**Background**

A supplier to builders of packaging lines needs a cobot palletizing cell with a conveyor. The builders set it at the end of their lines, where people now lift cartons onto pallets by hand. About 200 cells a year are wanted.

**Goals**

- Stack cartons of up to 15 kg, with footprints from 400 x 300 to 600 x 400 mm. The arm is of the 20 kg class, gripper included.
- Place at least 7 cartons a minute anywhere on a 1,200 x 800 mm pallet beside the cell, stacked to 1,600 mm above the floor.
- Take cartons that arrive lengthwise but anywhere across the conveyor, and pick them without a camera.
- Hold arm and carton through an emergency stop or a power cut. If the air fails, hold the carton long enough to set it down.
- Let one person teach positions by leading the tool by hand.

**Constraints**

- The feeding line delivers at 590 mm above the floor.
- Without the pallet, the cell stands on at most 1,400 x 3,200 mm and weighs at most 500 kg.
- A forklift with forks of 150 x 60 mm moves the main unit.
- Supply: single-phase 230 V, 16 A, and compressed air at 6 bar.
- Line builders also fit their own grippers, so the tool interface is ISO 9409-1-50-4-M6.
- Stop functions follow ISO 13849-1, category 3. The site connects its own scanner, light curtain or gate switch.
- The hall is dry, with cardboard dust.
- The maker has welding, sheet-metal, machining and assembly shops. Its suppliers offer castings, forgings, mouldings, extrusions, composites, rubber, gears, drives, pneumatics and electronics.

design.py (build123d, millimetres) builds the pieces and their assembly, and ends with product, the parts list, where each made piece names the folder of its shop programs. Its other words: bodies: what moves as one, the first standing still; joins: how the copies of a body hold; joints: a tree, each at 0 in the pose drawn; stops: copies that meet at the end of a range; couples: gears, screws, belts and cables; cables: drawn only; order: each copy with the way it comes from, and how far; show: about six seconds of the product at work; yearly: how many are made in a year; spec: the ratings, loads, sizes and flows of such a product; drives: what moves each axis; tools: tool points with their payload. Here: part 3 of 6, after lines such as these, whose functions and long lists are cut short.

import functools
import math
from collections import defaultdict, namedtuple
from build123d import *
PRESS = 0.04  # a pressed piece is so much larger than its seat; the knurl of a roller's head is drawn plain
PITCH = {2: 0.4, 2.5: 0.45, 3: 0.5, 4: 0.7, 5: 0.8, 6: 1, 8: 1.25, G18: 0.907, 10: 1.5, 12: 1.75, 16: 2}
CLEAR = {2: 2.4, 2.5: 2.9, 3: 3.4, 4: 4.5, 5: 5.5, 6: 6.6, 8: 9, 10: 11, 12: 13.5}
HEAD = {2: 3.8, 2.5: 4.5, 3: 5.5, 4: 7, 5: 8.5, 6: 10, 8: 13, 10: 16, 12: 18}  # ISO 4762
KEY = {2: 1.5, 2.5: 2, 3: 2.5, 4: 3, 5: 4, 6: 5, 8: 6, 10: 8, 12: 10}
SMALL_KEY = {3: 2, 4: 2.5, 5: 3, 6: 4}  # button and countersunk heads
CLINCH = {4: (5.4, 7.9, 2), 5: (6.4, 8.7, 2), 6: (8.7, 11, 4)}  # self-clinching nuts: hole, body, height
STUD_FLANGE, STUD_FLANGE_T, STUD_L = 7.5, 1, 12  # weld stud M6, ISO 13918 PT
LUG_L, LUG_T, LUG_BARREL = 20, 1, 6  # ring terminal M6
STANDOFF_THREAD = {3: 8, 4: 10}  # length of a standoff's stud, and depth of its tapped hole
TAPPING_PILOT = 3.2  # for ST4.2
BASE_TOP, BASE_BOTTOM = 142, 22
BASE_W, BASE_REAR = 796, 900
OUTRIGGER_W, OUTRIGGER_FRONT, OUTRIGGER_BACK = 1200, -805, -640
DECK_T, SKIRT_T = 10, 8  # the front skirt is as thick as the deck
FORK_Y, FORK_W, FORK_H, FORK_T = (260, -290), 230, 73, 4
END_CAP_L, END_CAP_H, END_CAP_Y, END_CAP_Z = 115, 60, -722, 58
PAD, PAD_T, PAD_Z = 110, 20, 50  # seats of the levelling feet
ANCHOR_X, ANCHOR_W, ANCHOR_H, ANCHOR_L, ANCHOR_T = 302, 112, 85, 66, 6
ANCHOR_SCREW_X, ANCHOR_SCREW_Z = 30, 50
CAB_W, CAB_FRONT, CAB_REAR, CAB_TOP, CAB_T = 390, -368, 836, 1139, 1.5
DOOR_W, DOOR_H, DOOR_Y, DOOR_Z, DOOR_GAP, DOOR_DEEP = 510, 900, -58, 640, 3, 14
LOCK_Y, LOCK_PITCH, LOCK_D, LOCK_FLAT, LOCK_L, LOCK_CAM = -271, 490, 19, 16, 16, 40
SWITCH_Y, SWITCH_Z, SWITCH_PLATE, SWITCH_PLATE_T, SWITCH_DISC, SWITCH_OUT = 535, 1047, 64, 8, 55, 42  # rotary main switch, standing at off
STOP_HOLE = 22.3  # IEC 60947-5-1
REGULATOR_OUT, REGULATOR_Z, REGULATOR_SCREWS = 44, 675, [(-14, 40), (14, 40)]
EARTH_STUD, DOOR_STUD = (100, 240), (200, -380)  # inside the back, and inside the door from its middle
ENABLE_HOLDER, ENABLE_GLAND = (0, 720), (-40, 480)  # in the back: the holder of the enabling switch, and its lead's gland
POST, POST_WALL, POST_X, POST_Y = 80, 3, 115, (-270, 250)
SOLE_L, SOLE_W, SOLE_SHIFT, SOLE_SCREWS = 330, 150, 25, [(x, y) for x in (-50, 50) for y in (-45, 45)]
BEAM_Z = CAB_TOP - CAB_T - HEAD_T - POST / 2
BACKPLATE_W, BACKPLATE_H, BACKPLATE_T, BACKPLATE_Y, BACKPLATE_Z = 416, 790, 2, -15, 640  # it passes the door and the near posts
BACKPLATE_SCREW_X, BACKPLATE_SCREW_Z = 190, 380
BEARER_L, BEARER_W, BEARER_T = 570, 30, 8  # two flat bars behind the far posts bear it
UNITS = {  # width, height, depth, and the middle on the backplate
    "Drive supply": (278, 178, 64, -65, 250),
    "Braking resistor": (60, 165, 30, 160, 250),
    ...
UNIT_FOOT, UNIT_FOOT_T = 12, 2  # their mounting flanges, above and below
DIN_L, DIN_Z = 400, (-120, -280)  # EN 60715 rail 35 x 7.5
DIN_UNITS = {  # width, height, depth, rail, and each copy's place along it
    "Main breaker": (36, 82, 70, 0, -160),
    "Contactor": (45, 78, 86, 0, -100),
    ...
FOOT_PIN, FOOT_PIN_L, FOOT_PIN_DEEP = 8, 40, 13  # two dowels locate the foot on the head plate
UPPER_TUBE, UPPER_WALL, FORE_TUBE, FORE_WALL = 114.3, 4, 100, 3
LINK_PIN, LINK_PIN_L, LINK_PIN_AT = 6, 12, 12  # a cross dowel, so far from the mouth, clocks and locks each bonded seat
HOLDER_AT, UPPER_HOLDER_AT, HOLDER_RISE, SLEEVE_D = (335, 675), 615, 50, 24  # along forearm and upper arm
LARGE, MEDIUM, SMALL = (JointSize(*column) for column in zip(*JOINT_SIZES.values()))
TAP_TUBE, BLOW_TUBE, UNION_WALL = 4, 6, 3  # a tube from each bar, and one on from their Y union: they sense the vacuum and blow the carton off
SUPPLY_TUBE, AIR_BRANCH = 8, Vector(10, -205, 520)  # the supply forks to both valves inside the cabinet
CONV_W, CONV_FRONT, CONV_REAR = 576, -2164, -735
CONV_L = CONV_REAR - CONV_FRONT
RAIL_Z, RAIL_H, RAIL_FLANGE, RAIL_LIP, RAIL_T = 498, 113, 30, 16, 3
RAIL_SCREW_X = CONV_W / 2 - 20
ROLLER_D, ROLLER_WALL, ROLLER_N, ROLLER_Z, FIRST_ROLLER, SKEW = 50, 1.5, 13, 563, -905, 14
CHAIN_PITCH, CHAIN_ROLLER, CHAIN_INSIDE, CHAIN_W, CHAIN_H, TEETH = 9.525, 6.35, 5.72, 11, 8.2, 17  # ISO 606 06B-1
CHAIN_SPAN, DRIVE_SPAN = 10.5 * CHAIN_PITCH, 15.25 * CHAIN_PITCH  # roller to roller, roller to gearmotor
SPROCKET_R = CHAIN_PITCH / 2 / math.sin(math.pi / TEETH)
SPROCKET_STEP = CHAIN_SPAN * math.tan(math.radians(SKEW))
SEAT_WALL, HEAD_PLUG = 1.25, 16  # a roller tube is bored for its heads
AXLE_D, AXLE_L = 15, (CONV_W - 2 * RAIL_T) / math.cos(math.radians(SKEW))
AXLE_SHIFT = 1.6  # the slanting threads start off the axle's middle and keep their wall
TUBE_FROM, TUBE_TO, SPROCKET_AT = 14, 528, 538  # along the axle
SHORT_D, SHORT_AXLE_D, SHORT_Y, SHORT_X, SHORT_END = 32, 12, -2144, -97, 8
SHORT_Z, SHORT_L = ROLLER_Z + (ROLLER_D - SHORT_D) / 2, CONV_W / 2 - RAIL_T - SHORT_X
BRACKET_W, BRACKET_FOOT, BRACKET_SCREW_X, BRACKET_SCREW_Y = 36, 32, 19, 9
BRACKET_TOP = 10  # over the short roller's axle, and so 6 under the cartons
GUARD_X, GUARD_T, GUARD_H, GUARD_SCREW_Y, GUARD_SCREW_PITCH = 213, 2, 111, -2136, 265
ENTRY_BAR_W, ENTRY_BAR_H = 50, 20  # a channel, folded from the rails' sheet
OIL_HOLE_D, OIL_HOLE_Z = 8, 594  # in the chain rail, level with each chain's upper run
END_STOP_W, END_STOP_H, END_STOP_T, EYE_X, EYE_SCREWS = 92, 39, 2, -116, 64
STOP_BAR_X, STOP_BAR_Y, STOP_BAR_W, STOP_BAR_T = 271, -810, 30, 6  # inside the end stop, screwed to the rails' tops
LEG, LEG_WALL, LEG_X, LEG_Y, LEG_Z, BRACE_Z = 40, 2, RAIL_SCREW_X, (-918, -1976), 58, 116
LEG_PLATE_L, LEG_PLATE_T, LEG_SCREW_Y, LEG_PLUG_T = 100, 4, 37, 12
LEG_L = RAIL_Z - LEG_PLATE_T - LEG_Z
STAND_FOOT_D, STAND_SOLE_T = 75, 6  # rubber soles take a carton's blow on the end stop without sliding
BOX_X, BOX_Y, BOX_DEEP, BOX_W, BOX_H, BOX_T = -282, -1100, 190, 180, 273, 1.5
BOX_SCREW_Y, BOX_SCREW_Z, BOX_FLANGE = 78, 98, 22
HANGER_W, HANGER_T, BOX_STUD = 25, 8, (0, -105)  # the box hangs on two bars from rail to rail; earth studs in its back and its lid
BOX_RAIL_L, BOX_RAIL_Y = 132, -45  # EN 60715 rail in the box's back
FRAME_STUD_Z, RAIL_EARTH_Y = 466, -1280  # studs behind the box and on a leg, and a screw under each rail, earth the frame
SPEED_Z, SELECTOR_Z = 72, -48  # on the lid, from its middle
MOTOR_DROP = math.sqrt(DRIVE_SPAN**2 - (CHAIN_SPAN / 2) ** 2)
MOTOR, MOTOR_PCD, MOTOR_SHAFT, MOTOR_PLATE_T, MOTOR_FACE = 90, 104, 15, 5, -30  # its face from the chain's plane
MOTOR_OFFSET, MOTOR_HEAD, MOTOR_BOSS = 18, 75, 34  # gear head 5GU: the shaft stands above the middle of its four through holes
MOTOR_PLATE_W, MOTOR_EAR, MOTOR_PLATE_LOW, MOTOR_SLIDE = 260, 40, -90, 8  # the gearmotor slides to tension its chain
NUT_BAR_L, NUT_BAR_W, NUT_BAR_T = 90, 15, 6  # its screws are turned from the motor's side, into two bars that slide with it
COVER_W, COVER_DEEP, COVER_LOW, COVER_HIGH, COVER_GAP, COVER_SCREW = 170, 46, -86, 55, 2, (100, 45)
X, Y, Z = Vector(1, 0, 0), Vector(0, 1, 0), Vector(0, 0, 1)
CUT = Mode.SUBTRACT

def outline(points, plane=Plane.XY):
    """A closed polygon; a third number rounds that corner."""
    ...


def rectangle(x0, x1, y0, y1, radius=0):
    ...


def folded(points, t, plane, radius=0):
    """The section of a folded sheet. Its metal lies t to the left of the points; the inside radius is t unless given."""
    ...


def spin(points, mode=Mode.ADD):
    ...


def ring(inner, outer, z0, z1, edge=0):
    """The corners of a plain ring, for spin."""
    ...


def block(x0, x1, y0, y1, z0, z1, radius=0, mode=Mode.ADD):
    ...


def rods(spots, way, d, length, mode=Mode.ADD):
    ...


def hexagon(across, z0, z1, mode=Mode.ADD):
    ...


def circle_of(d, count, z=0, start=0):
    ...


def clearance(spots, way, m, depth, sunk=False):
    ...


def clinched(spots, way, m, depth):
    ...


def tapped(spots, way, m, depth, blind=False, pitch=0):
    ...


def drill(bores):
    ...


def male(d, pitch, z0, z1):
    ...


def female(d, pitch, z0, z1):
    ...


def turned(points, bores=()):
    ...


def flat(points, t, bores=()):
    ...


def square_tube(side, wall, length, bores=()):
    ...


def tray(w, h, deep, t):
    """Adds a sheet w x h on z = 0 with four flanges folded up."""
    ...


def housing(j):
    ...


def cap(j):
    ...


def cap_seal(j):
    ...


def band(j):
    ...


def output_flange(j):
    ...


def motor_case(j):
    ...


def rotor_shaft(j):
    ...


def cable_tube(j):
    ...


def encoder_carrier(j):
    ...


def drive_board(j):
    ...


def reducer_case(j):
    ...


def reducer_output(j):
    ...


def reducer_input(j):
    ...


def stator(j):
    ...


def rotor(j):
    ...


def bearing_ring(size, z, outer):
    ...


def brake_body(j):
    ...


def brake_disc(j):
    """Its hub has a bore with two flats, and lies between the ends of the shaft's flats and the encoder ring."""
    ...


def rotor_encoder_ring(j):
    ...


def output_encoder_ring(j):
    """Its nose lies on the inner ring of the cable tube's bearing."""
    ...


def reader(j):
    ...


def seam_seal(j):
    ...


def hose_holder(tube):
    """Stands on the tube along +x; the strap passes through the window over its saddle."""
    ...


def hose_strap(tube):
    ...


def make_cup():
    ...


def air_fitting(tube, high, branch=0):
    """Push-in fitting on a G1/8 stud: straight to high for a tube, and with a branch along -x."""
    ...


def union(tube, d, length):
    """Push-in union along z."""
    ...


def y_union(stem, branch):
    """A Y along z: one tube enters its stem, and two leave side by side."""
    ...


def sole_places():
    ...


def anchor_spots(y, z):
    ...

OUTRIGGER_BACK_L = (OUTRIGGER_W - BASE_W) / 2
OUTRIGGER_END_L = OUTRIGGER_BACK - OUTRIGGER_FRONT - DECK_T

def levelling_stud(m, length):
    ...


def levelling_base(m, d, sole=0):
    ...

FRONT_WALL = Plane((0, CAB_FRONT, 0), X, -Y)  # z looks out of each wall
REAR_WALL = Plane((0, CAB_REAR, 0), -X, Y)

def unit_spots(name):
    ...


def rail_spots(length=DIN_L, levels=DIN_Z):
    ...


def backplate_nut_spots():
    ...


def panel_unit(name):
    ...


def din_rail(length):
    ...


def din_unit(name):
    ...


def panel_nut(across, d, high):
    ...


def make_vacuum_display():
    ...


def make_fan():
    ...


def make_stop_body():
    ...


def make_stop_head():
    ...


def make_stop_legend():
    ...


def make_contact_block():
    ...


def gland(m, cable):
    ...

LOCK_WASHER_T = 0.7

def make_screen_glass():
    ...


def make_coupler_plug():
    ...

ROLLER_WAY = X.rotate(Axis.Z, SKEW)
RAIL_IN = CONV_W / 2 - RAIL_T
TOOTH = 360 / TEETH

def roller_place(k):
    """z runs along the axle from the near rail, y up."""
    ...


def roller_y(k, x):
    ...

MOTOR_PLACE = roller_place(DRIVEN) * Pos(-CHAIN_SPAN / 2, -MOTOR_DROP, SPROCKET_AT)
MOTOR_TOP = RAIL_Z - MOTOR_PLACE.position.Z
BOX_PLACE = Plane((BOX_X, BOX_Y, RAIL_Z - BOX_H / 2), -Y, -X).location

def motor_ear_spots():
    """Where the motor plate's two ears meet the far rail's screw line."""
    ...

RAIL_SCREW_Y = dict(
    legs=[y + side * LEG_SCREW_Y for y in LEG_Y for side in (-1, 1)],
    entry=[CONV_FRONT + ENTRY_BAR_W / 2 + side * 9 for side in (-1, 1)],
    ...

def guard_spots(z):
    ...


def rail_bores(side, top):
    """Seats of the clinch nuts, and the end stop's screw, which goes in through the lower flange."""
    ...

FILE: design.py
def axle_spots(side):
    return [Vector(side * CONV_W / 2, roller_y(k, side * RAIL_IN) - side * AXLE_SHIFT, ROLLER_Z) for k in range(ROLLER_N)]


def make_guide_rail():
    x, top = -CONV_W / 2, RAIL_Z + RAIL_H
    with BuildPart() as rail:
        section = [(x + RAIL_FLANGE, top - RAIL_LIP), (x + RAIL_FLANGE, top), (x, top), (x, RAIL_Z), (x + RAIL_FLANGE, RAIL_Z)]
        extrude(folded(section, RAIL_T, Plane.XZ.offset(-CONV_REAR)), CONV_L, dir=-Y)
        drill(clearance(axle_spots(-1), X, 8, RAIL_T) + rail_bores(-1, top))
    return rail.part


def make_chain_rail():
    x, top, notch = CONV_W / 2, RAIL_Z + RAIL_H - GUARD_T, MOTOR_PLACE.position.Y - 55
    with BuildPart() as rail:
        extrude(folded([(x - RAIL_FLANGE, RAIL_Z), (x, RAIL_Z), (x, top), (x - RAIL_FLANGE, top)], RAIL_T, Plane.XZ.offset(-CONV_REAR)), CONV_L, dir=-Y)
        block(x - 40, x - 15, notch - 22, notch + 22, RAIL_Z, RAIL_Z + RAIL_T, 4, CUT)  # for the drive chain
        rods([(x, (roller_place(k) * Pos(-CHAIN_SPAN / 2, 0, SPROCKET_AT)).position.Y, OIL_HOLE_Z) for k in range(ROLLER_N - 1)], -X, OIL_HOLE_D, RAIL_T, CUT)
        drill(clearance(axle_spots(1), -X, 8, RAIL_T) + clearance([(x, SHORT_Y, SHORT_Z)], -X, 6, RAIL_T) + rail_bores(1, top))
    return rail.part


def make_chain_guard():
    """It slides home along the rollers once the chains are on; they are oiled through the chain rail."""
    top, t, x = RAIL_Z + RAIL_H, GUARD_T, CONV_W / 2
    low, front = top - GUARD_H, CONV_FRONT - 2 * t
    drive = Plane((*tuple(MOTOR_PLACE.position)[:2], low), ROLLER_WAY, Z)
    with BuildPart() as guard:
        extrude(folded([(x, top), (GUARD_X, top), (GUARD_X, low), (x - RAIL_FLANGE - 2, low)], t, Plane.XZ.offset(-CONV_REAR)), CONV_L, dir=-Y)
        extrude(outline(rectangle(-9, 50, -70, 70, 4), drive), t, dir=Z, mode=CUT)  # the drive chain passes the lower lip
        block(GUARD_X, GUARD_X + t, front, CONV_FRONT, low + 3 * t, top - 3 * t)
        extrude(folded([(CONV_FRONT + 10, top), (front, top), (front, low)], t, Plane.YZ.offset(GUARD_X + 2 * t)), x - GUARD_X - 2 * t, dir=X)
        block(GUARD_X + t + 0.4, GUARD_X + 2 * t, front, front + t, low, top - 3 * t)
        rods([(GUARD_X, roller_y(k, GUARD_X), ROLLER_Z) for k in range(ROLLER_N)], X, ROLLER_D + 12, t, CUT)
        rods([(GUARD_X, SHORT_Y, SHORT_Z)], X, SHORT_D + 7, t, CUT)
        drill(clearance(guard_spots(top) + [(STOP_BAR_X, STOP_BAR_Y, top)], -Z, 5, t))
    return guard.part


def eye_spots(z):
    return [Vector(EYE_X + side * EYE_SCREWS / 2, 0, z) for side in (-1, 1)]


def make_end_stop():
    with BuildPart() as stop:
        tray(CONV_W, END_STOP_W, END_STOP_H, END_STOP_T)
        drill(clinched(eye_spots(0), Z, 4, END_STOP_T))
    return stop.part


END_PLATE_Y = CONV_REAR + 2 * END_STOP_T
END_STOP_Y = END_PLATE_Y - END_STOP_W / 2


def stop_bar_bores():
    return tapped([(0, STOP_BAR_Y - END_STOP_Y, 0)], Z, 5, STOP_BAR_T)


def make_stop_bar():
    half = END_STOP_W / 2 - END_STOP_T
    return flat(rectangle(-STOP_BAR_W / 2, STOP_BAR_W / 2, -half, half), STOP_BAR_T, stop_bar_bores())


def make_end_plate():
    low = RAIL_Z - END_STOP_T
    with BuildPart() as plate:
        extrude(folded([(CONV_REAR - 34, low), (END_PLATE_Y, low), (END_PLATE_Y, RAIL_Z + RAIL_H)], END_STOP_T, Plane.YZ), CONV_W / 2 - 2 * END_STOP_T, both=True)
        drill(clearance([(side * RAIL_SCREW_X, RAIL_SCREW_Y["rear"][0], low) for side in (-1, 1)], Z, 6, END_STOP_T))
    return plate.part


def bracket_spots(z):
    return [Vector(SHORT_X + BRACKET_SCREW_X, SHORT_Y + side * BRACKET_SCREW_Y, z) for side in (-1, 1)]


def bracket_bores():
    return clearance(bracket_spots(RAIL_Z), -Z, 6, RAIL_T)


def make_entry_bar():
    rear, low = CONV_FRONT + ENTRY_BAR_W, RAIL_Z - ENTRY_BAR_H
    with BuildPart() as bar:
        extrude(folded([(rear, low), (rear, RAIL_Z), (CONV_FRONT, RAIL_Z), (CONV_FRONT, low)], RAIL_T, Plane.YZ), CONV_W / 2 - RAIL_FLANGE, both=True)
        block(-RAIL_IN, RAIL_IN, CONV_FRONT + 2.5 * RAIL_T, rear - 2.5 * RAIL_T, RAIL_Z - RAIL_T, RAIL_Z, 4)  # its web runs on under the rails
        drill(clearance([(side * RAIL_SCREW_X, y, RAIL_Z) for side in (-1, 1) for y in RAIL_SCREW_Y["entry"]], -Z, 6, RAIL_T) + bracket_bores())
    return bar.part


def make_roller_bracket():
    high = SHORT_Z - RAIL_Z
    with BuildPart() as bracket:
        extrude(folded([(-RAIL_T, high + BRACKET_TOP), (-RAIL_T, 0), (BRACKET_FOOT, 0)], RAIL_T, Plane.XZ), BRACKET_W / 2, both=True)
        fillet(bracket.edges().filter_by(Axis.X).group_by(Axis.Z)[-1], 15)
        drill(clearance([(0, 0, high)], -X, 6, RAIL_T) + clinched([p - Vector(SHORT_X, SHORT_Y) for p in bracket_spots(0)], Z, 6, RAIL_T))
    return bracket.part


def make_leg():
    return square_tube(LEG, LEG_WALL, LEG_L)


LONG_BRACE_L, CROSS_BRACE_L = LEG_Y[0] - LEG_Y[1] - LEG, 2 * LEG_X - LEG


def make_long_brace():
    return square_tube(LEG, LEG_WALL, LONG_BRACE_L)


def make_cross_brace():
    return square_tube(LEG, LEG_WALL, CROSS_BRACE_L)


def make_leg_plate():
    return flat(rectangle(-LEG / 2, LEG / 2, -LEG_PLATE_L / 2, LEG_PLATE_L / 2, 4), LEG_PLATE_T, clearance([(0, side * LEG_SCREW_Y, 0) for side in (-1, 1)], Z, 6, LEG_PLATE_T))


def leg_plug_bores():
    return tapped([(0, 0, LEG_PLUG_T)], -Z, 12, LEG_PLUG_T)


def make_leg_plug():
    return flat(rectangle(-LEG / 2, LEG / 2, -LEG / 2, LEG / 2, 2 * LEG_WALL), LEG_PLUG_T, leg_plug_bores())


def roller_profile(d, start, end):
    bore, seat, deep = d - 2 * ROLLER_WALL, d - 2 * SEAT_WALL, HEAD_PLUG + 0.5
    return [(seat, start, 0.3), (d, start), (d, end), (seat, end, 0.3), (seat, end - deep), (bore, end - deep), (bore, start + deep), (seat, start + deep)]


def make_roller_tube():
    return turned(roller_profile(ROLLER_D, TUBE_FROM, TUBE_TO))


def roller_axle_bores():
    """The threads stand square to the rails, and so aslant in the axle."""
    way, shift = Z.rotate(Axis.Y, -SKEW), X.rotate(Axis.Y, -SKEW) * AXLE_SHIFT
    return tapped([shift], way, 8, 13, blind=True) + tapped([Z * AXLE_L - shift], -way, 8, 13, blind=True)


def make_roller_axle():
    way = Z.rotate(Axis.Y, -SKEW)
    with BuildPart() as axle:
        rods([(0, 0, -10)], Z, AXLE_D, AXLE_L + 20)
        split(bisect_by=Plane((0, 0, 0), z_dir=way))
        split(bisect_by=Plane((0, 0, AXLE_L), z_dir=-way))
        drill(roller_axle_bores())
    return axle.part


def make_short_roller_tube():
    return turned(roller_profile(SHORT_D, SHORT_END, SHORT_L - SHORT_END))


def short_axle_bores():
    return tapped([(0, 0, 0)], Z, 6, 11, blind=True) + tapped([(0, 0, SHORT_L)], -Z, 6, 11, blind=True)


def make_short_axle():
    return turned(ring(0, SHORT_AXLE_D, 0, SHORT_L), short_axle_bores())


def ball_row(d, z, play=0):
    return [(d, z - 3 - play), (d + 4, z - 3 - play), (d + 4, z + 3 + play), (d, z + 3 + play)]


def bearing_head(d, axle, start):
    """The turning part of a roller's bearing unit, pressed into the tube from start."""
    plug, bore = d - 2 * SEAT_WALL + PRESS, axle + 6.2
    return turned([(bore, start - 3), (d, start - 3, 1), (d, start), (plug, start), (plug, start + HEAD_PLUG, 1), (bore, start + HEAD_PLUG)] + ball_row(bore, start + 8, 0.1)[::-1])


def bearing_sleeve(axle, start, end, balls):
    corners = ring(axle + 0.1, axle + 6, start, end, 0.3)
    return turned(corners[:2] + ball_row(axle + 6, balls) + corners[2:])


RACE_END = 2.7  # the sleeves reach to the rails


def sprocket_disc(z, phase):
    """Adds a ring of teeth with a gap at phase."""
    r, roller = SPROCKET_R, CHAIN_ROLLER / 2 + 0.15
    with BuildSketch(Plane.XY.offset(z - 2.6)) as teeth:
        Circle(r + 2.2)
        with PolarLocations(r, TEETH, phase):
            Circle(roller, mode=CUT)
            Polygon((-1, -roller + 0.2), (3, -roller - 1.7), (3, roller + 1.7), (-1, roller - 0.2), align=None, mode=CUT)
    extrude(teeth.sketch, 5.2, dir=Z)

def make_sprocket_head():
    plug, bore = ROLLER_D - 2 * SEAT_WALL + PRESS, AXLE_D + 6.2
    with BuildPart() as head:
        spin([(0, TUBE_TO - HEAD_PLUG), (plug, TUBE_TO - HEAD_PLUG, 1), (plug, TUBE_TO), (ROLLER_D, TUBE_TO), (ROLLER_D, TUBE_TO + 3), (38, TUBE_TO + 3), (38, SPROCKET_AT + SPROCKET_STEP + 7, 1), (0, SPROCKET_AT + SPROCKET_STEP + 7)])
        sprocket_disc(SPROCKET_AT, 90)
        sprocket_disc(SPROCKET_AT + SPROCKET_STEP, 90 + TOOTH / 2)
        spin([(0, TUBE_TO - HEAD_PLUG), (bore, TUBE_TO - HEAD_PLUG)] + ball_row(bore, SPROCKET_AT, 0.1) + [(bore, AXLE_L), (0, AXLE_L)], CUT)
    return head.part


def chain(wheels):
    """A closed chain round equal sprockets, which are listed counter-clockwise; a roller sits on top of the first."""
    centres, pins, done = [Vector(c) for c in wheels], [], 0
    ways = [(b - a).normalized() for a, b in zip(centres, centres[1:] + centres[:1])]
    for a, b, way, onward in zip(centres, centres[1:] + centres[:1], ways, ways[1:] + ways[:1]):
        out, run, wrap = way.cross(Z) * SPROCKET_R, (b - a).length / CHAIN_PITCH, way.get_angle(onward) / TOOTH
        while (s := len(pins) - done) < run + wrap - 0.01:
            pins.append(a + out + way * s * CHAIN_PITCH if s < run else b + out.rotate(Axis.Z, (s - run) * TOOTH))
        done += run + wrap
    with BuildPart() as loop:
        for z in (CHAIN_INSIDE / 2, -CHAIN_W / 2):
            for r, mode in ((SPROCKET_R + CHAIN_H / 2, Mode.ADD), (SPROCKET_R - CHAIN_H / 2, CUT)):
                with BuildSketch(Plane.XY.offset(z)):
                    with BuildLine():
                        for a, b, way, onward in zip(centres, centres[1:] + centres[:1], ways, ways[1:] + ways[:1]):
                            run = Line(a + way.cross(Z) * r, b + way.cross(Z) * r)
                            TangentArc(run @ 1, b + onward.cross(Z) * r, tangent=way)
                    make_face()
                extrude(amount=(CHAIN_W - CHAIN_INSIDE) / 2, mode=mode)
        rods([p - Z * CHAIN_INSIDE / 2 for p in pins], Z, CHAIN_ROLLER, CHAIN_INSIDE)
    return loop.part


def make_roller_chain():
    return chain([(0, 0), (-CHAIN_SPAN, 0)])


def make_drive_chain():
    return chain([(0, 0), (-CHAIN_SPAN, 0), (-CHAIN_SPAN / 2, -MOTOR_DROP)])


def motor_spots(z):
    """The upper two come first."""
    return [p - Y * MOTOR_OFFSET for p in circle_of(MOTOR_PCD, 4, z, 45)]


def make_gearmotor():
    half, middle = MOTOR / 2, -MOTOR_OFFSET
    with BuildPart() as motor:
        block(-half, half, middle - half, middle + half, MOTOR_FACE - MOTOR_HEAD, MOTOR_FACE, 6)
        rods([(0, middle, MOTOR_FACE - MOTOR_HEAD)], -Z, MOTOR - 2, 135)
        block(half - 12, half + 26, middle - 25, middle + 25, MOTOR_FACE - 160, MOTOR_FACE - 90, 4)  # terminal box
        rods([(0, 0, MOTOR_FACE)], Z, MOTOR_BOSS, 7)
        rods([(0, 0, MOTOR_FACE + 7)], -Z, MOTOR_SHAFT + 0.1, 47, CUT)
        drill(clearance(motor_spots(MOTOR_FACE), -Z, 6, MOTOR_HEAD))
    return motor.part


def nut_bar_bores():
    return tapped([(0, p.Y + MOTOR_OFFSET, NUT_BAR_T / 2) for p in motor_spots(0)[1:3]], -Z, 6, NUT_BAR_T)


def make_nut_bar():
    with BuildPart() as bar:
        Box(NUT_BAR_W, NUT_BAR_L, NUT_BAR_T)
        drill(nut_bar_bores())
    return bar.part


def make_gearmotor_shaft():
    with BuildPart() as shaft:
        rods([(0, 0, MOTOR_FACE - 39.9)], Z, MOTOR_SHAFT, 6 - MOTOR_FACE + 39.9)
        block(0, MOTOR_SHAFT / 2 + 2, -2.5, 2.5, -20, 4)  # key 5 x 5, ISO 773
    return shaft.part


def drive_sprocket_bores():
    return tapped([(17.5, 0, -13)], -X, 5, 17.5 - MOTOR_SHAFT / 2 - 2.3)


def make_drive_sprocket():
    with BuildPart() as wheel:
        rods([(0, 0, -20)], Z, 35, 20)
        sprocket_disc(0, 0)
        rods([(0, 0, -20)], Z, MOTOR_SHAFT + 0.02, 30, CUT)
        block(0, MOTOR_SHAFT / 2 + 2.3, -2.52, 2.52, -20, 10, mode=CUT)
        drill(drive_sprocket_bores())
    return wheel.part


def cover_spots(z):
    return [Vector(x * COVER_SCREW[0], y * COVER_SCREW[1] - MOTOR_OFFSET, z) for x in (-1, 1) for y in (-1, 1)]


def motor_plate_bores():
    return tapped(cover_spots(MOTOR_FACE + MOTOR_PLATE_T), -Z, 5, MOTOR_PLATE_T) + clearance(motor_ear_spots(), Y, 6, MOTOR_PLATE_T)


def make_motor_plate():
    t = MOTOR_PLATE_T
    with BuildPart() as plate:
        block(-MOTOR_PLATE_W / 2, MOTOR_PLATE_W / 2, MOTOR_PLATE_LOW, MOTOR_TOP - 20, MOTOR_FACE, MOTOR_FACE + t)
        block(-COVER_W / 2, COVER_W / 2, 0, MOTOR_TOP - COVER_GAP, MOTOR_FACE, MOTOR_FACE + t)
        for spot in motor_ear_spots():
            ear = [(0, MOTOR_FACE), (MOTOR_TOP, MOTOR_FACE), (MOTOR_TOP, spot.Z + 14)]
            extrude(folded(ear, t, Plane.YZ.offset(spot.X)), MOTOR_EAR / 2, both=True)
        with BuildSketch(Plane.XY.offset(MOTOR_FACE)):
            SlotCenterToCenter(MOTOR_SLIDE, MOTOR_BOSS + 2, rotation=90)
            with Locations(*motor_spots(0)):
                SlotCenterToCenter(MOTOR_SLIDE, CLEAR[6], rotation=90)
        extrude(amount=t, mode=CUT)
        drill(motor_plate_bores())
    return plate.part


def make_drive_cover():
    base, w, edge = MOTOR_FACE + MOTOR_PLATE_T, COVER_W / 2, COVER_SCREW[0] + 10
    hat = [(-edge, base), (-w, base), (-w, base + COVER_DEEP), (w, base + COVER_DEEP), (w, base), (edge, base)]
    with BuildPart() as cover:
        extrude(folded(hat, BOX_T, Plane.XZ.offset(-COVER_LOW)), MOTOR_TOP - COVER_GAP - COVER_LOW, dir=Y)
        block(-edge, edge, COVER_HIGH, MOTOR_TOP, base, base + 2 * BOX_T, mode=CUT)  # its flanges end under the motor plate's ears
        extrude(folded([(COVER_LOW - BOX_T, base + 1), (COVER_LOW - BOX_T, base + COVER_DEEP), (0, base + COVER_DEEP)], BOX_T, Plane.YZ), w - 2 * BOX_T, both=True)
        drill(clearance(cover_spots(base), Z, 5, BOX_T))
    return cover.part


BOX_GLANDS = ((-51, 60, 20), (-17, 60, 12), (17, 60, 20), (51, 60, 12), (51, 10, 20))  # place and thread, in the box's back


def box_hanger_bores():
    return clearance([(side * RAIL_SCREW_X, 0, -HANGER_T / 2) for side in (-1, 1)], Z, 6, HANGER_T)


def make_box_hanger():
    with BuildPart() as bar:
        Box(-2 * BOX_X, HANGER_W, HANGER_T)
        drill(box_hanger_bores())
    return bar.part


def make_box_shell():
    h = BOX_H / 2
    with BuildPart() as shell:
        extrude(folded([(-h, -2.5 * BOX_T), (-h, -BOX_DEEP), (h, -BOX_DEEP), (h, -2.5 * BOX_T)], BOX_T, Plane.YZ), BOX_W / 2 - BOX_T, both=True)
        for x, y, m in BOX_GLANDS:
            rods([(x, y, -BOX_DEEP)], Z, m + 0.5, BOX_T, CUT)
        drill(clinched([p - Z * BOX_DEEP for p in rail_spots(BOX_RAIL_L, [BOX_RAIL_Y])], Z, 4, BOX_T))
    return shell.part


def make_box_side():
    w = BOX_W / 2
    with BuildPart() as side:
        extrude(folded([(w, -BOX_DEEP), (w, 0), (w - BOX_FLANGE, 0)], BOX_T, Plane.XZ), BOX_H / 2, both=True)
        with BuildSketch(Plane.YZ.offset(w)):
            with Locations((0, -BOX_DEEP / 2)), GridLocations(80, 35, 2, 4):
                SlotOverall(27, 10, rotation=42)
        extrude(amount=-BOX_T, mode=CUT)
        rods([(BOX_SCREW_Y, y, 0) for y in (-BOX_SCREW_Z, BOX_SCREW_Z)], -Z, TAPPING_PILOT, BOX_T, CUT)
    return side.part


def lid_spots(z):
    return [Vector(x * BOX_SCREW_Y, y * BOX_SCREW_Z, z) for x in (-1, 1) for y in (-1, 1)]


def speed_spots(z):
    return [Vector(x, SPEED_Z, z) for x in (-45, 45)]


def make_box_lid():
    with BuildPart() as lid:
        block(-BOX_W / 2, BOX_W / 2, -BOX_H / 2, BOX_H / 2 - 2, 0, BOX_T, 3)
        block(-40.5, 40.5, SPEED_Z - 26.5, SPEED_Z + 26.5, 0, BOX_T, mode=CUT)
        rods([(0, SELECTOR_Z, 0)], Z, STOP_HOLE, BOX_T, CUT)
        rods(speed_spots(0), Z, TAPPING_PILOT, BOX_T, CUT)
        drill(clearance(lid_spots(0), Z, 4, BOX_T))
    return lid.part


def make_speed_controller():
    with BuildPart() as case:
        block(-50, 50, -30, 30, 0, 4, 2)
        block(-40, 40, -26, 26, -90, 0)
        spin([(0, 4), (26, 4), (22, 18, 1), (0, 18)])
        block(-36, -22, -10, 10, 4, 8, 1)
        drill(clearance([(p.X, 0, 0) for p in speed_spots(0)], Z, 4, 4))
    return case.part


def make_selector_switch():
    with BuildPart() as switch:
        spin([(0, -14), (22, -14), (22, 0), (30, 0), (30, 10, 1), (0, 10)])
        block(-3.5, 3.5, -14, 14, 10, 28, 2)
    return switch.part


def make_photo_eye():
    with BuildPart() as eye:
        block(-EYE_SCREWS / 2 - 7, EYE_SCREWS / 2 + 7, -12, 12, 0, 2, 3)
        block(-22, 22, -16, 16, 2, 32, 4)
        rods([(0, -16, 18)], -Y, 18, 8)
        drill(clearance([(side * EYE_SCREWS / 2, 0, 0) for side in (-1, 1)], Z, 4, 2))
    return eye.part


def make_lead_plug():
    with BuildPart() as plug:
        extrude(outline([(-20, 0, 3), (20, 0, 3), (20, 42, 9), (-20, 42, 9)], Plane.XZ), 9, both=True)
        rods([(0, 0, 0)], Z, 4.1, 36, CUT)
    return plug.part


# ---- Standard fasteners: a screw's head bears on z = 0 and its shank points down


def cap_screw(m, length):
    with BuildPart() as screw:
        spin([(0, -length), (m, -length, 0.1 * m), (m, 0), (HEAD[m], 0), (HEAD[m], m, 0.08 * m), (0, m)])
        hexagon(KEY[m], 0.45 * m, m, CUT)
    return screw.part


def button_screw(m, length):
    d, high = 1.9 * m if m < 6 else 10.5, 0.55 * m
    with BuildPart() as screw:
        spin([(0, -length), (m, -length, 0.1 * m), (m, 0), (d, 0), (d, 0.15 * high), (0.8 * d, 0.65 * high), (0.76 * m, high), (0, high)])
        hexagon(SMALL_KEY[m], 0.3 * high, high, CUT)
    return screw.part


def sunk_screw(m, length):
    with BuildPart() as screw:
        spin([(0, -length), (m, -length, 0.1 * m), (m, -0.62 * m), (2.24 * m, 0), (0, 0)])
        hexagon(SMALL_KEY[m], -0.45 * m, 0, CUT)
    return screw.part


def set_screw(m, length):
    with BuildPart() as screw:
        spin([(0, -length), (m, -length, 0.12 * m), (m, 0), (0, 0)])
        hexagon(m / 2, -0.4 * length, 0, CUT)
    return screw.part


def hexagon_bolt(m, length):
    with BuildPart() as bolt:
        spin([(0, -length), (m, -length, 0.6), (m, 0), (0, 0)])
        hexagon(HEAD[m], 0, 0.63 * m)
    return bolt.part


def tapping_screw(d, length):
    with BuildPart() as screw:
        spin([(0, -length), (0.3 * d, -length), (d, d - length), (d, 0), (1.9 * d, 0), (1.9 * d, 0.72 * d, 0.3 * d), (0, 0.72 * d)])
        for w, h in ((d / 2, 0.4), (0.4, d / 2)):
            block(-w, w, -h, h, 0.3 * d, d, mode=CUT)
    return screw.part


NUTS = {4: (7, 3.2), 6: (10, 5.2), 12: (18, 10.8), 16: (24, 14.8)}  # ISO 4032
WASHERS = {6: (6.4, 12, 1.6), 8: (8.4, 16, 1.6), 10: (10.5, 20, 2)}  # ISO 7089
NYLON_WASHERS = {3: (3.2, 7, 0.5), 4: (4.3, 9, 0.8)}


def nut(m):
    with BuildPart() as piece:
        hexagon(NUTS[m][0], 0, NUTS[m][1])
        rods([(0, 0, 0)], Z, m, NUTS[m][1], CUT)
    return piece.part


def washer(m):
    return turned(ring(*WASHERS[m][:2], 0, WASHERS[m][2]))


def nylon_washer(m):
    return turned(ring(*NYLON_WASHERS[m][:2], 0, NYLON_WASHERS[m][2]))


def clinch_nut(m):
    shank, d, high = CLINCH[m]
    return turned([(m, -0.9), (shank, -0.9), (shank, 0), (d, 0), (d, high), (m, high)])


def make_weld_stud():
    return turned([(0, 0), (STUD_FLANGE, 0), (STUD_FLANGE, STUD_FLANGE_T), (6, STUD_FLANGE_T), (6, STUD_L, 0.6), (0, STUD_L)])


def standoff(m, length):
    with BuildPart() as pillar:
        hexagon(HEAD[m], 0, length)
        rods([(0, 0, 0)], -Z, m, STANDOFF_THREAD[m])
        rods([(0, 0, length)], -Z, m, STANDOFF_THREAD[m], CUT)
    return pillar.part


def make_dowel():
    return turned(ring(0, LINK_PIN, 0, LINK_PIN_L, 0.5))


def make_foot_dowel():
    return turned(ring(0, FOOT_PIN, 0, FOOT_PIN_L, 0.8))


# ---- Pieces that come in several sizes


def make_base_foot_stud():
    return levelling_stud(16, 50)


def make_base_foot_base():
    return levelling_base(16, 80)


def make_drive_supply():
    return panel_unit("Drive supply")


def make_braking_resistor():
    return panel_unit("Braking resistor")


def make_controller():
    return panel_unit("Controller")


def make_air_valve():
    return panel_unit("Air valve")


def make_blow_off_valve():
    return panel_unit("Blow-off valve")


def make_main_breaker():
    return din_unit("Main breaker")


def make_contactor():
    return din_unit("Contactor")


def make_safety_relay():
    return din_unit("Safety relay")


def make_guard_relay():
    return din_unit("Guard relay")


def make_enabling_relay():
    return din_unit("Enabling relay")


def make_logic_supply():
    return din_unit("Logic supply")


def make_input_and_output_module():
    return din_unit("Input and output module")


def make_arm_terminals():
    return din_unit("Arm terminals")


def make_drive_contactor():
    return din_unit("Drive contactor")


def make_arm_breaker():
    return din_unit("Arm breaker")


def make_fuse_terminals():
    return din_unit("Fuse terminals")


def make_terminal_row():
    return din_unit("Terminal row")


def make_box_terminals():
    return din_unit("Box terminals")


def make_run_relay():
    return din_unit("Run relay")


def make_din_rail():
    return din_rail(DIN_L)


def make_box_rail():
    return din_rail(BOX_RAIL_L)


def make_lock_nut():
    return panel_nut(22, LOCK_D, 3)


def make_cabinet_fan():
    return make_fan()


def make_stop_button_legend():
    return make_stop_legend()


def make_stop_button_body():
    return make_stop_body()


def make_stop_button_head():
    return make_stop_head()


def make_stop_button_nut():
    return panel_nut(27, 22, 6)


def make_stop_button_contacts():
    return make_contact_block()


def make_reset_button_nut():
    return panel_nut(27, 22, 6)


def make_reset_button_contacts():
    return make_contact_block()


def make_mode_switch_nut():
    return panel_nut(27, 22, 6)


def make_mode_switch_contacts():
    return make_contact_block()


def make_safety_socket_nut():
    return panel_nut(19, 16, 3)


def make_touch_screen_glass():
    return make_screen_glass()


def make_vacuum_switch_display():
    return make_vacuum_display()


def make_cable_gland():
    return gland(20, 11)


def make_cable_gland_nut():
    return panel_nut(26, 20, 5)


def make_small_gland():
    return gland(12, 4)


def make_small_gland_nut():
    return panel_nut(17, 12, 5)


def make_hose_gland():
    return gland(40, SLEEVE_D + BLOW_TUBE)


def make_hose_gland_nut():
    return panel_nut(48, 40, 6)


def make_slide_valve_plug():
    return make_coupler_plug()


def make_arm_socket_nut():
    return panel_nut(30, 24.8, 4)


def make_large_housing():
    return housing(LARGE)


def make_large_cap():
    return cap(LARGE)


def make_large_band():
    return band(LARGE)


def make_large_output_flange():
    return output_flange(LARGE)


def make_large_cable_tube():
    return cable_tube(LARGE)


def make_large_motor_case():
    return motor_case(LARGE)


def make_large_rotor_shaft():
    return rotor_shaft(LARGE)


def make_large_reducer_case():
    return reducer_case(LARGE)


def make_large_reducer_output():
    return reducer_output(LARGE)


def make_large_reducer_input():
    return reducer_input(LARGE)


def make_large_stator():
    return stator(LARGE)


def make_large_rotor():
    return rotor(LARGE)


def make_large_bearing_outer_ring():
    return bearing_ring(LARGE.bearing, LARGE.bearing_z, True)


def make_large_bearing_inner_ring():
    return bearing_ring(LARGE.bearing, LARGE.bearing_z, False)


def make_large_brake():
    return brake_body(LARGE)


def make_large_brake_disc():
    return brake_disc(LARGE)


def make_large_rotor_encoder_ring():
    return rotor_encoder_ring(LARGE)


def make_large_seam_seal():
    return seam_seal(LARGE)


def make_large_cap_seal():
    return cap_seal(LARGE)


def make_large_encoder_carrier():
    return encoder_carrier(LARGE)


def make_large_drive_board():
    return drive_board(LARGE)


def make_large_output_encoder_ring():
    return output_encoder_ring(LARGE)


def make_large_read_head():
    return reader(LARGE)


def make_large_absolute_read_head():
    return reader(LARGE)


def make_large_tube_bearing_outer_ring():
    return bearing_ring(LARGE.tube_bearing, 0, True)


def make_large_tube_bearing_inner_ring():
    return bearing_ring(LARGE.tube_bearing, 0, False)


def make_medium_housing():
    return housing(MEDIUM)


def make_medium_cap():
    return cap(MEDIUM)


def make_medium_band():
    return band(MEDIUM)


def make_medium_output_flange():
    return output_flange(MEDIUM)


def make_medium_cable_tube():
    return cable_tube(MEDIUM)


def make_medium_motor_case():
    return motor_case(MEDIUM)


def make_medium_rotor_shaft():
    return rotor_shaft(MEDIUM)


def make_medium_reducer_case():
    return reducer_case(MEDIUM)


def make_medium_reducer_output():
    return reducer_output(MEDIUM)


def make_medium_reducer_input():
    return reducer_input(MEDIUM)


def make_medium_stator():
    return stator(MEDIUM)


def make_medium_rotor():
    return rotor(MEDIUM)


def make_medium_bearing_outer_ring():
    return bearing_ring(MEDIUM.bearing, MEDIUM.bearing_z, True)


def make_medium_bearing_inner_ring():
    return bearing_ring(MEDIUM.bearing, MEDIUM.bearing_z, False)


def make_medium_brake():
    return brake_body(MEDIUM)


def make_medium_brake_disc():
    return brake_disc(MEDIUM)


def make_medium_rotor_encoder_ring():
    return rotor_encoder_ring(MEDIUM)


def make_medium_seam_seal():
    return seam_seal(MEDIUM)


def make_medium_cap_seal():
    return cap_seal(MEDIUM)


def make_small_housing():
    return housing(SMALL)


def make_small_cap():
    return cap(SMALL)


def make_small_band():
    return band(SMALL)


def make_small_output_flange():
    return output_flange(SMALL)


def make_small_cable_tube():
    return cable_tube(SMALL)


def make_small_motor_case():
    return motor_case(SMALL)


def make_small_rotor_shaft():
    return rotor_shaft(SMALL)


def make_small_reducer_case():
    return reducer_case(SMALL)


def make_small_reducer_output():
    return reducer_output(SMALL)


def make_small_reducer_input():
    return reducer_input(SMALL)


def make_small_stator():
    return stator(SMALL)


def make_small_rotor():
    return rotor(SMALL)


def make_small_bearing_outer_ring():
    return bearing_ring(SMALL.bearing, SMALL.bearing_z, True)


def make_small_bearing_inner_ring():
    return bearing_ring(SMALL.bearing, SMALL.bearing_z, False)


def make_small_brake():
    return brake_body(SMALL)


def make_small_brake_disc():
    return brake_disc(SMALL)


def make_small_rotor_encoder_ring():
    return rotor_encoder_ring(SMALL)


def make_small_seam_seal():
    return seam_seal(SMALL)


def make_small_cap_seal():
    return cap_seal(SMALL)


def make_small_encoder_carrier():
    return encoder_carrier(SMALL)


def make_small_drive_board():
    return drive_board(SMALL)


def make_small_output_encoder_ring():
    return output_encoder_ring(SMALL)


def make_small_read_head():
    return reader(SMALL)


def make_small_absolute_read_head():
    return reader(SMALL)


def make_small_tube_bearing_outer_ring():
    return bearing_ring(SMALL.tube_bearing, 0, True)


def make_small_tube_bearing_inner_ring():
    return bearing_ring(SMALL.tube_bearing, 0, False)


def make_upper_arm_hose_holder():
    return hose_holder(UPPER_TUBE)


def make_upper_arm_strap():
    return hose_strap(UPPER_TUBE)


def make_forearm_hose_holder():
    return hose_holder(FORE_TUBE)


def make_forearm_strap():
    return hose_strap(FORE_TUBE)


def make_suction_cup():
    return make_cup()


def make_supply_tee():
    return air_fitting(10, 26, 6)


def make_link_elbow():
    return air_fitting(0, 15, 6)


def make_vacuum_tap_fitting():
    return air_fitting(4, 16)


def make_vacuum_tap_elbow():
    return air_fitting(0, 15, 4)


def make_hose_coupling():
    return union(10, 36, 44)


def make_tube_union():
    return y_union(BLOW_TUBE, TAP_TUBE)


def make_air_branch():
    return y_union(SUPPLY_TUBE, SUPPLY_TUBE)


def make_stand_foot_stud():
    return levelling_stud(12, 80)


def make_stand_foot_base():
    return levelling_base(12, STAND_FOOT_D, STAND_SOLE_T)


def make_stand_foot_sole():
    return turned(ring(0, STAND_FOOT_D - 2, 0, STAND_SOLE_T, 0.5))


def make_bearing_head():
    return bearing_head(ROLLER_D, AXLE_D, TUBE_FROM)


def make_bearing_head_sleeve():
    return bearing_sleeve(AXLE_D, RACE_END, TUBE_FROM + HEAD_PLUG, TUBE_FROM + 8)


def make_sprocket_head_sleeve():
    return bearing_sleeve(AXLE_D, TUBE_TO - HEAD_PLUG, AXLE_L - RACE_END, SPROCKET_AT)


def make_short_bearing_head():
    return bearing_head(SHORT_D, SHORT_AXLE_D, SHORT_END)


def make_short_bearing_sleeve():
    return bearing_sleeve(SHORT_AXLE_D, 0.2, SHORT_END + HEAD_PLUG, SHORT_END + 8)


def make_selector_switch_nut():
    return panel_nut(27, 22, 6)


def make_selector_switch_contacts():
    return make_contact_block()


# ---- Assembly: where each copy sits, what it moves with, how it is joined and when it goes in

PLACES, BODIES, JOINS, ORDER = defaultdict(list), defaultdict(list, ground=[]), [], []
JOINTS, COUPLES, DRIVES, FASTENERS = [], [], [], {}
SCREW_NAMES = {"ISO4762": "Cap screw", "ISO7380": "Button screw", "ISO10642": "Countersunk screw", "ISO4026": "Set screw", "ISO4017": "Hexagon bolt", "TAPPING": "Tapping screw"}
RING_STANDARDS = {"Nut": "ISO4032", "Washer": "ISO7089", "Nylon washer": "NYLON", "Clinch nut": "CLINCH"}


def toward(frame, way):
    return (frame * Pos(way)).position - frame.position


def put(piece, place=Location(), body="ground"):
    PLACES[piece].append(place)
    BODIES[body].append(f"{piece}-{len(PLACES[piece])}")
    return BODIES[body][-1]


def step(steps, copies, way=None, travel=400, **more):
    steps.append({"put": [copies] if isinstance(copies, str) else copies, **({"from": way, "travel": travel} if way is not None else {}), **more})
    return copies


def group(name):
    ORDER.append({"group": name, "steps": []})
    return ORDER[-1]["steps"]


def join(a, b, how):
    JOINS.append([a, b, how])


def screws(steps, standard, m, length, frame, spots, way, body="ground", travel=0):
    """Screws whose heads bear at the spots and whose shanks point along way.

    Those of the arm, the gripper and the conveyor are set with medium thread locker; the gears' screws are of class 12.9.
    """
    size = f"{'' if standard == 'TAPPING' else 'M'}{m}x{length}"
    piece = f"{SCREW_NAMES[standard]} {size}"
    FASTENERS[piece] = {"bought": f"{standard} {size}"}
    return step(steps, [put(piece, frame * Plane(p, z_dir=-way).location, body) for p in spots], toward(frame, -way), travel or length + 5)


def rings(steps, kind, m, frame, spots, way, body="ground", travel=30):
    """Nuts or washers that stand on the spots and rise along way."""
    FASTENERS[f"{kind} M{m}"] = {"bought": f"{RING_STANDARDS[kind]} M{m}"}
    return step(steps, [put(f"{kind} M{m}", frame * Plane(p, z_dir=way).location, body) for p in spots], toward(frame, way), travel)


def clinch(steps, sheet, m, frame, spots, way, body="ground"):
    for copy in rings(steps, "Clinch nut", m, frame, spots, way, body, 10):
        join(copy, sheet, "press")


def lug_places(frame, turns, base=0):
    """Ring lugs, one on the other; each leads off along its y."""
    return [frame * Pos(0, 0, base + k * LUG_T) * Rot(0, 0, turn) for k, turn in enumerate(turns)]


def lugs(steps, places, body):
    """The lugs and a toothed washer over them; gives the place of its top."""
    out = toward(places[0], Z)
    for place in places:
        step(steps, put("Earth lug", place, body), out, 20)
    step(steps, put("Toothed washer", places[-1] * Pos(0, 0, LUG_T), body), out, 20)
    return places[-1] * Pos(0, 0, LUG_T + LOCK_WASHER_T)


def earth_stud(steps, sheet, places, body="ground"):
    """A stud welded to bare metal, with its lugs, a toothed washer and a nut."""
    join(sheet, step(steps, put("Weld stud", places[0] * Pos(0, 0, -STUD_FLANGE_T), body), toward(places[0], Z), 20), "weld")
    rings(steps, "Nut", 6, lugs(steps, places, body), [Vector()], Z, body)


def earth_screw(steps, places):
    """A screw of its own holds the lugs on a spot that is masked from the coat."""
    screws(steps, "ISO4762", 6, 12, lugs(steps, places, "ground"), [Vector()], -Z)


def pillars(steps, m, length, frame, spots, body):
    piece = f"Standoff M{m}x{length}"
    FASTENERS[piece] = {"bought": f"hexagon standoff, male and female, M{m} x {length}", "material": "steel", "finish": "zinc steel", "grams": round(0.0058 * HEAD[m] ** 2 * length, 1),
                        "threads": male(m, PITCH[m], 0, -STANDOFF_THREAD[m]) + female(m, PITCH[m], length, length - STANDOFF_THREAD[m])}
    return step(steps, [put(piece, frame * Pos(p), body) for p in spots], toward(frame, Z), 60)


def weld(steps, piece, place, way, *to, body="ground"):
    copy = step(steps, put(piece, place, body), way)
    for other in to:
        join(copy, other, "weld")
    return copy


def levelling_feet(steps, name, m, spots, seat, parts=("stud", "base")):
    """Each foot with its lock nut, screwed up into a seat at that height."""
    for x, y in spots:
        foot = group(title := f"{name.lower()} {len(PLACES[name + ' stud']) + 1}")
        step(foot, [put(f"{name} {part}", Pos(x, y, 0)) for part in parts])
        rings(foot, "Nut", m, Location(), [(x, y, seat - NUTS[m][1])], Z, travel=70)
        steps.append({"put": ["@" + title], "from": -Z, "travel": 70})


def use(steps, name, way=None, travel=400):
    """Fits a finished group; the group that takes it is listed after it."""
    step(steps, "@" + name, way, travel)


def wall_gland(steps, name, place, travel=15):
    step(steps, put(name, place), toward(place, Z), 40)
    step(steps, put(name + " nut", place), toward(place, -Z), travel)


HERE = Location()
MAIN = []


def build_base():
    steps, inner = group("base"), BASE_W / 2 - SKIRT_T
    upright = lambda x, y, way: Plane((x, y, BASE_BOTTOM), Z.cross(way), way).location
    deck = weld(steps, "Deck", Pos(0, 0, BASE_TOP - DECK_T), None)
    front = weld(steps, "Front skirt", upright(0, OUTRIGGER_FRONT + DECK_T, -Y), -Z, deck)
    sides = [weld(steps, "Side skirt", upright(x, 0, X), -Z, deck) for x in (-BASE_W / 2, inner)]
    rear = weld(steps, "Rear skirt", upright(0, BASE_REAR, -Y), -Z, deck, *sides)
    for y in FORK_Y:
        weld(steps, "Fork channel", Pos(0, y, BASE_BOTTOM), -Z, *sides)
    pads = []
    for side, beside in zip((-1, 1), sides):
        x = side * (OUTRIGGER_W / 2 - SKIRT_T)
        end = weld(steps, "Outrigger end", upright(x, OUTRIGGER_BACK - OUTRIGGER_END_L / 2, X * side), -Z, deck, front)
        weld(steps, "Outrigger back", upright(x - side * OUTRIGGER_BACK_L / 2, OUTRIGGER_BACK, -Y), -Z, deck, end)
        weld(steps, "Outrigger cap", Plane((side * OUTRIGGER_W / 2, END_CAP_Y, END_CAP_Z), Y, X * side).location, X * side, end)
        pads += [(x - side * PAD / 2, OUTRIGGER_FRONT + DECK_T + PAD / 2), (side * (inner - PAD / 2), BASE_REAR - SKIRT_T - PAD / 2)]
        weld(steps, "Foot pad", Pos(*pads[-2], PAD_Z), -Z, front, end)
        weld(steps, "Foot pad", Pos(*pads[-1], PAD_Z), -Z, rear, beside)
    levelling_feet(steps, "Base foot", 16, pads, PAD_Z)
    use(MAIN, "base")
    step(MAIN, [put("Anchor bracket", Pos(side * ANCHOR_X, OUTRIGGER_FRONT, 0)) for side in (-1, 1)], -Y, 100)
    rings(MAIN, "Washer", 10, HERE, anchor_spots(OUTRIGGER_FRONT - ANCHOR_T, ANCHOR_SCREW_Z), -Y)
    screws(MAIN, "ISO4017", 10, 20, HERE, anchor_spots(OUTRIGGER_FRONT - ANCHOR_T - WASHERS[10][2], ANCHOR_SCREW_Z), Y)


BACKPLATE = Plane((POST_X + POST / 2 - BACKPLATE_T, BACKPLATE_Y, BACKPLATE_Z), -Y, -X).location


def build_pedestal():
    steps = group("pedestal")
    soles = [weld(steps, "Sole plate", Pos(p), Z if k else None) for k, p in enumerate(sole_places()[:1])]
    beams = []
    for side in (-1, 1):
        turn = Rot(0, 0, 90 - 90 * side)
        first = weld(steps, "Pedestal post", Pos(side * POST_X, POST_Y[0], BASE_TOP + DECK_T) * turn, Z, soles[0])
        beams.append(weld(steps, "Pedestal beam", Plane((side * POST_X, POST_Y[0] - POST / 2, BEAM_Z), X, Y).location, Z, first))
        soles.append(weld(steps, "Pedestal post", Pos(side * POST_X, POST_Y[1], BASE_TOP + DECK_T) * turn, -Z, beams[-1]))
    weld(steps, "Sole plate", Pos(sole_places()[1]), -Z, *soles[1:])
    weld(steps, "Head plate", Pos(0, 0, BEAM_Z + POST / 2), Z, *beams)
    for side in (-1, 1):
        weld(steps, "Backplate bearer", BACKPLATE * Pos(0, side * BACKPLATE_SCREW_Z, -BACKPLATE_T - BEARER_T / 2), X, first, soles[-1])
    use(MAIN, "pedestal", Z)
    screws(MAIN, "ISO4762", 10, 20, HERE, [p + Vector(x, y, DECK_T) for p in sole_places() for x, y in SOLE_SCREWS], -Z)

    steps = group("backplate")
    plate = step(steps, put("Backplate", BACKPLATE))
    clinch(steps, plate, 4, BACKPLATE * Pos(0, 0, -BACKPLATE_T), backplate_nut_spots(), -Z)
    for name, (_, _, _, x, y) in UNITS.items():
        step(steps, put(name, BACKPLATE * Pos(x, y, 0)), -X)
        screws(steps, "ISO7380", 4, 8, BACKPLATE * Pos(x, y, UNIT_FOOT_T), unit_spots(name), -Z)
    rails = step(steps, [put("DIN rail", BACKPLATE * Pos(0, y, 0)) for y in DIN_Z], -X)
    screws(steps, "ISO7380", 4, 6, BACKPLATE * Pos(0, 0, 1), rail_spots(), -Z)
    for name, (_, _, _, rail, *places) in DIN_UNITS.items():
        for x in places:
            join(step(steps, put(name, BACKPLATE * Pos(x, DIN_Z[rail], 0)), -X), rails[rail], "snap")


DOOR_SIDE = Plane((-CAB_W / 2, 0, 0), -Y, -X).location
FAR_SIDE = Plane((CAB_W / 2, 0, 0), Y, X).location
MAIN_SWITCH = DOOR_SIDE * Pos(-SWITCH_Y, SWITCH_Z, 0)
EARTH = lug_places(REAR_WALL.location * Pos(*EARTH_STUD, -CAB_T) * Rot(0, 180, 0), (0, -90), STUD_FLANGE_T)
DOOR_PLACE = Plane((-CAB_W / 2, DOOR_Y, DOOR_Z), Y, X).location
DOOR_EARTH = lug_places(DOOR_PLACE * Pos(*DOOR_STUD, CAB_T), (0,), STUD_FLANGE_T)
BOX_EARTH = lug_places(BOX_PLACE * Pos(*BOX_STUD, BOX_T - BOX_DEEP), (90, -90), STUD_FLANGE_T)
LID_EARTH = lug_places(BOX_PLACE * Plane((*BOX_STUD, 0), Y, -Z).location, (0,), STUD_FLANGE_T)

FRAME_EARTH = lug_places(Plane((BOX_X + BOX_DEEP, BOX_Y, FRAME_STUD_Z), Z, X).location, (0, 180), STUD_FLANGE_T)
LEG_EARTH = lug_places(Plane((LEG / 2 - LEG_X, LEG_Y[0], FRAME_STUD_Z), Z, X).location, (0,), STUD_FLANGE_T)
RAIL_EARTHS = [lug_places(Plane((side * RAIL_SCREW_X, RAIL_EARTH_Y, RAIL_Z), -X, -Z).location, turns) for side, turns in ((-1, (90, 0)), (1, (-90,)))]
BOX_RAIL = BOX_PLACE * Pos(0, BOX_RAIL_Y, BOX_T - BOX_DEEP)
REGULATOR = FRONT_WALL.location * Pos(0, REGULATOR_Z, 0)
ENABLE_CLIP = REAR_WALL.location * Pos(*ENABLE_HOLDER, 0)
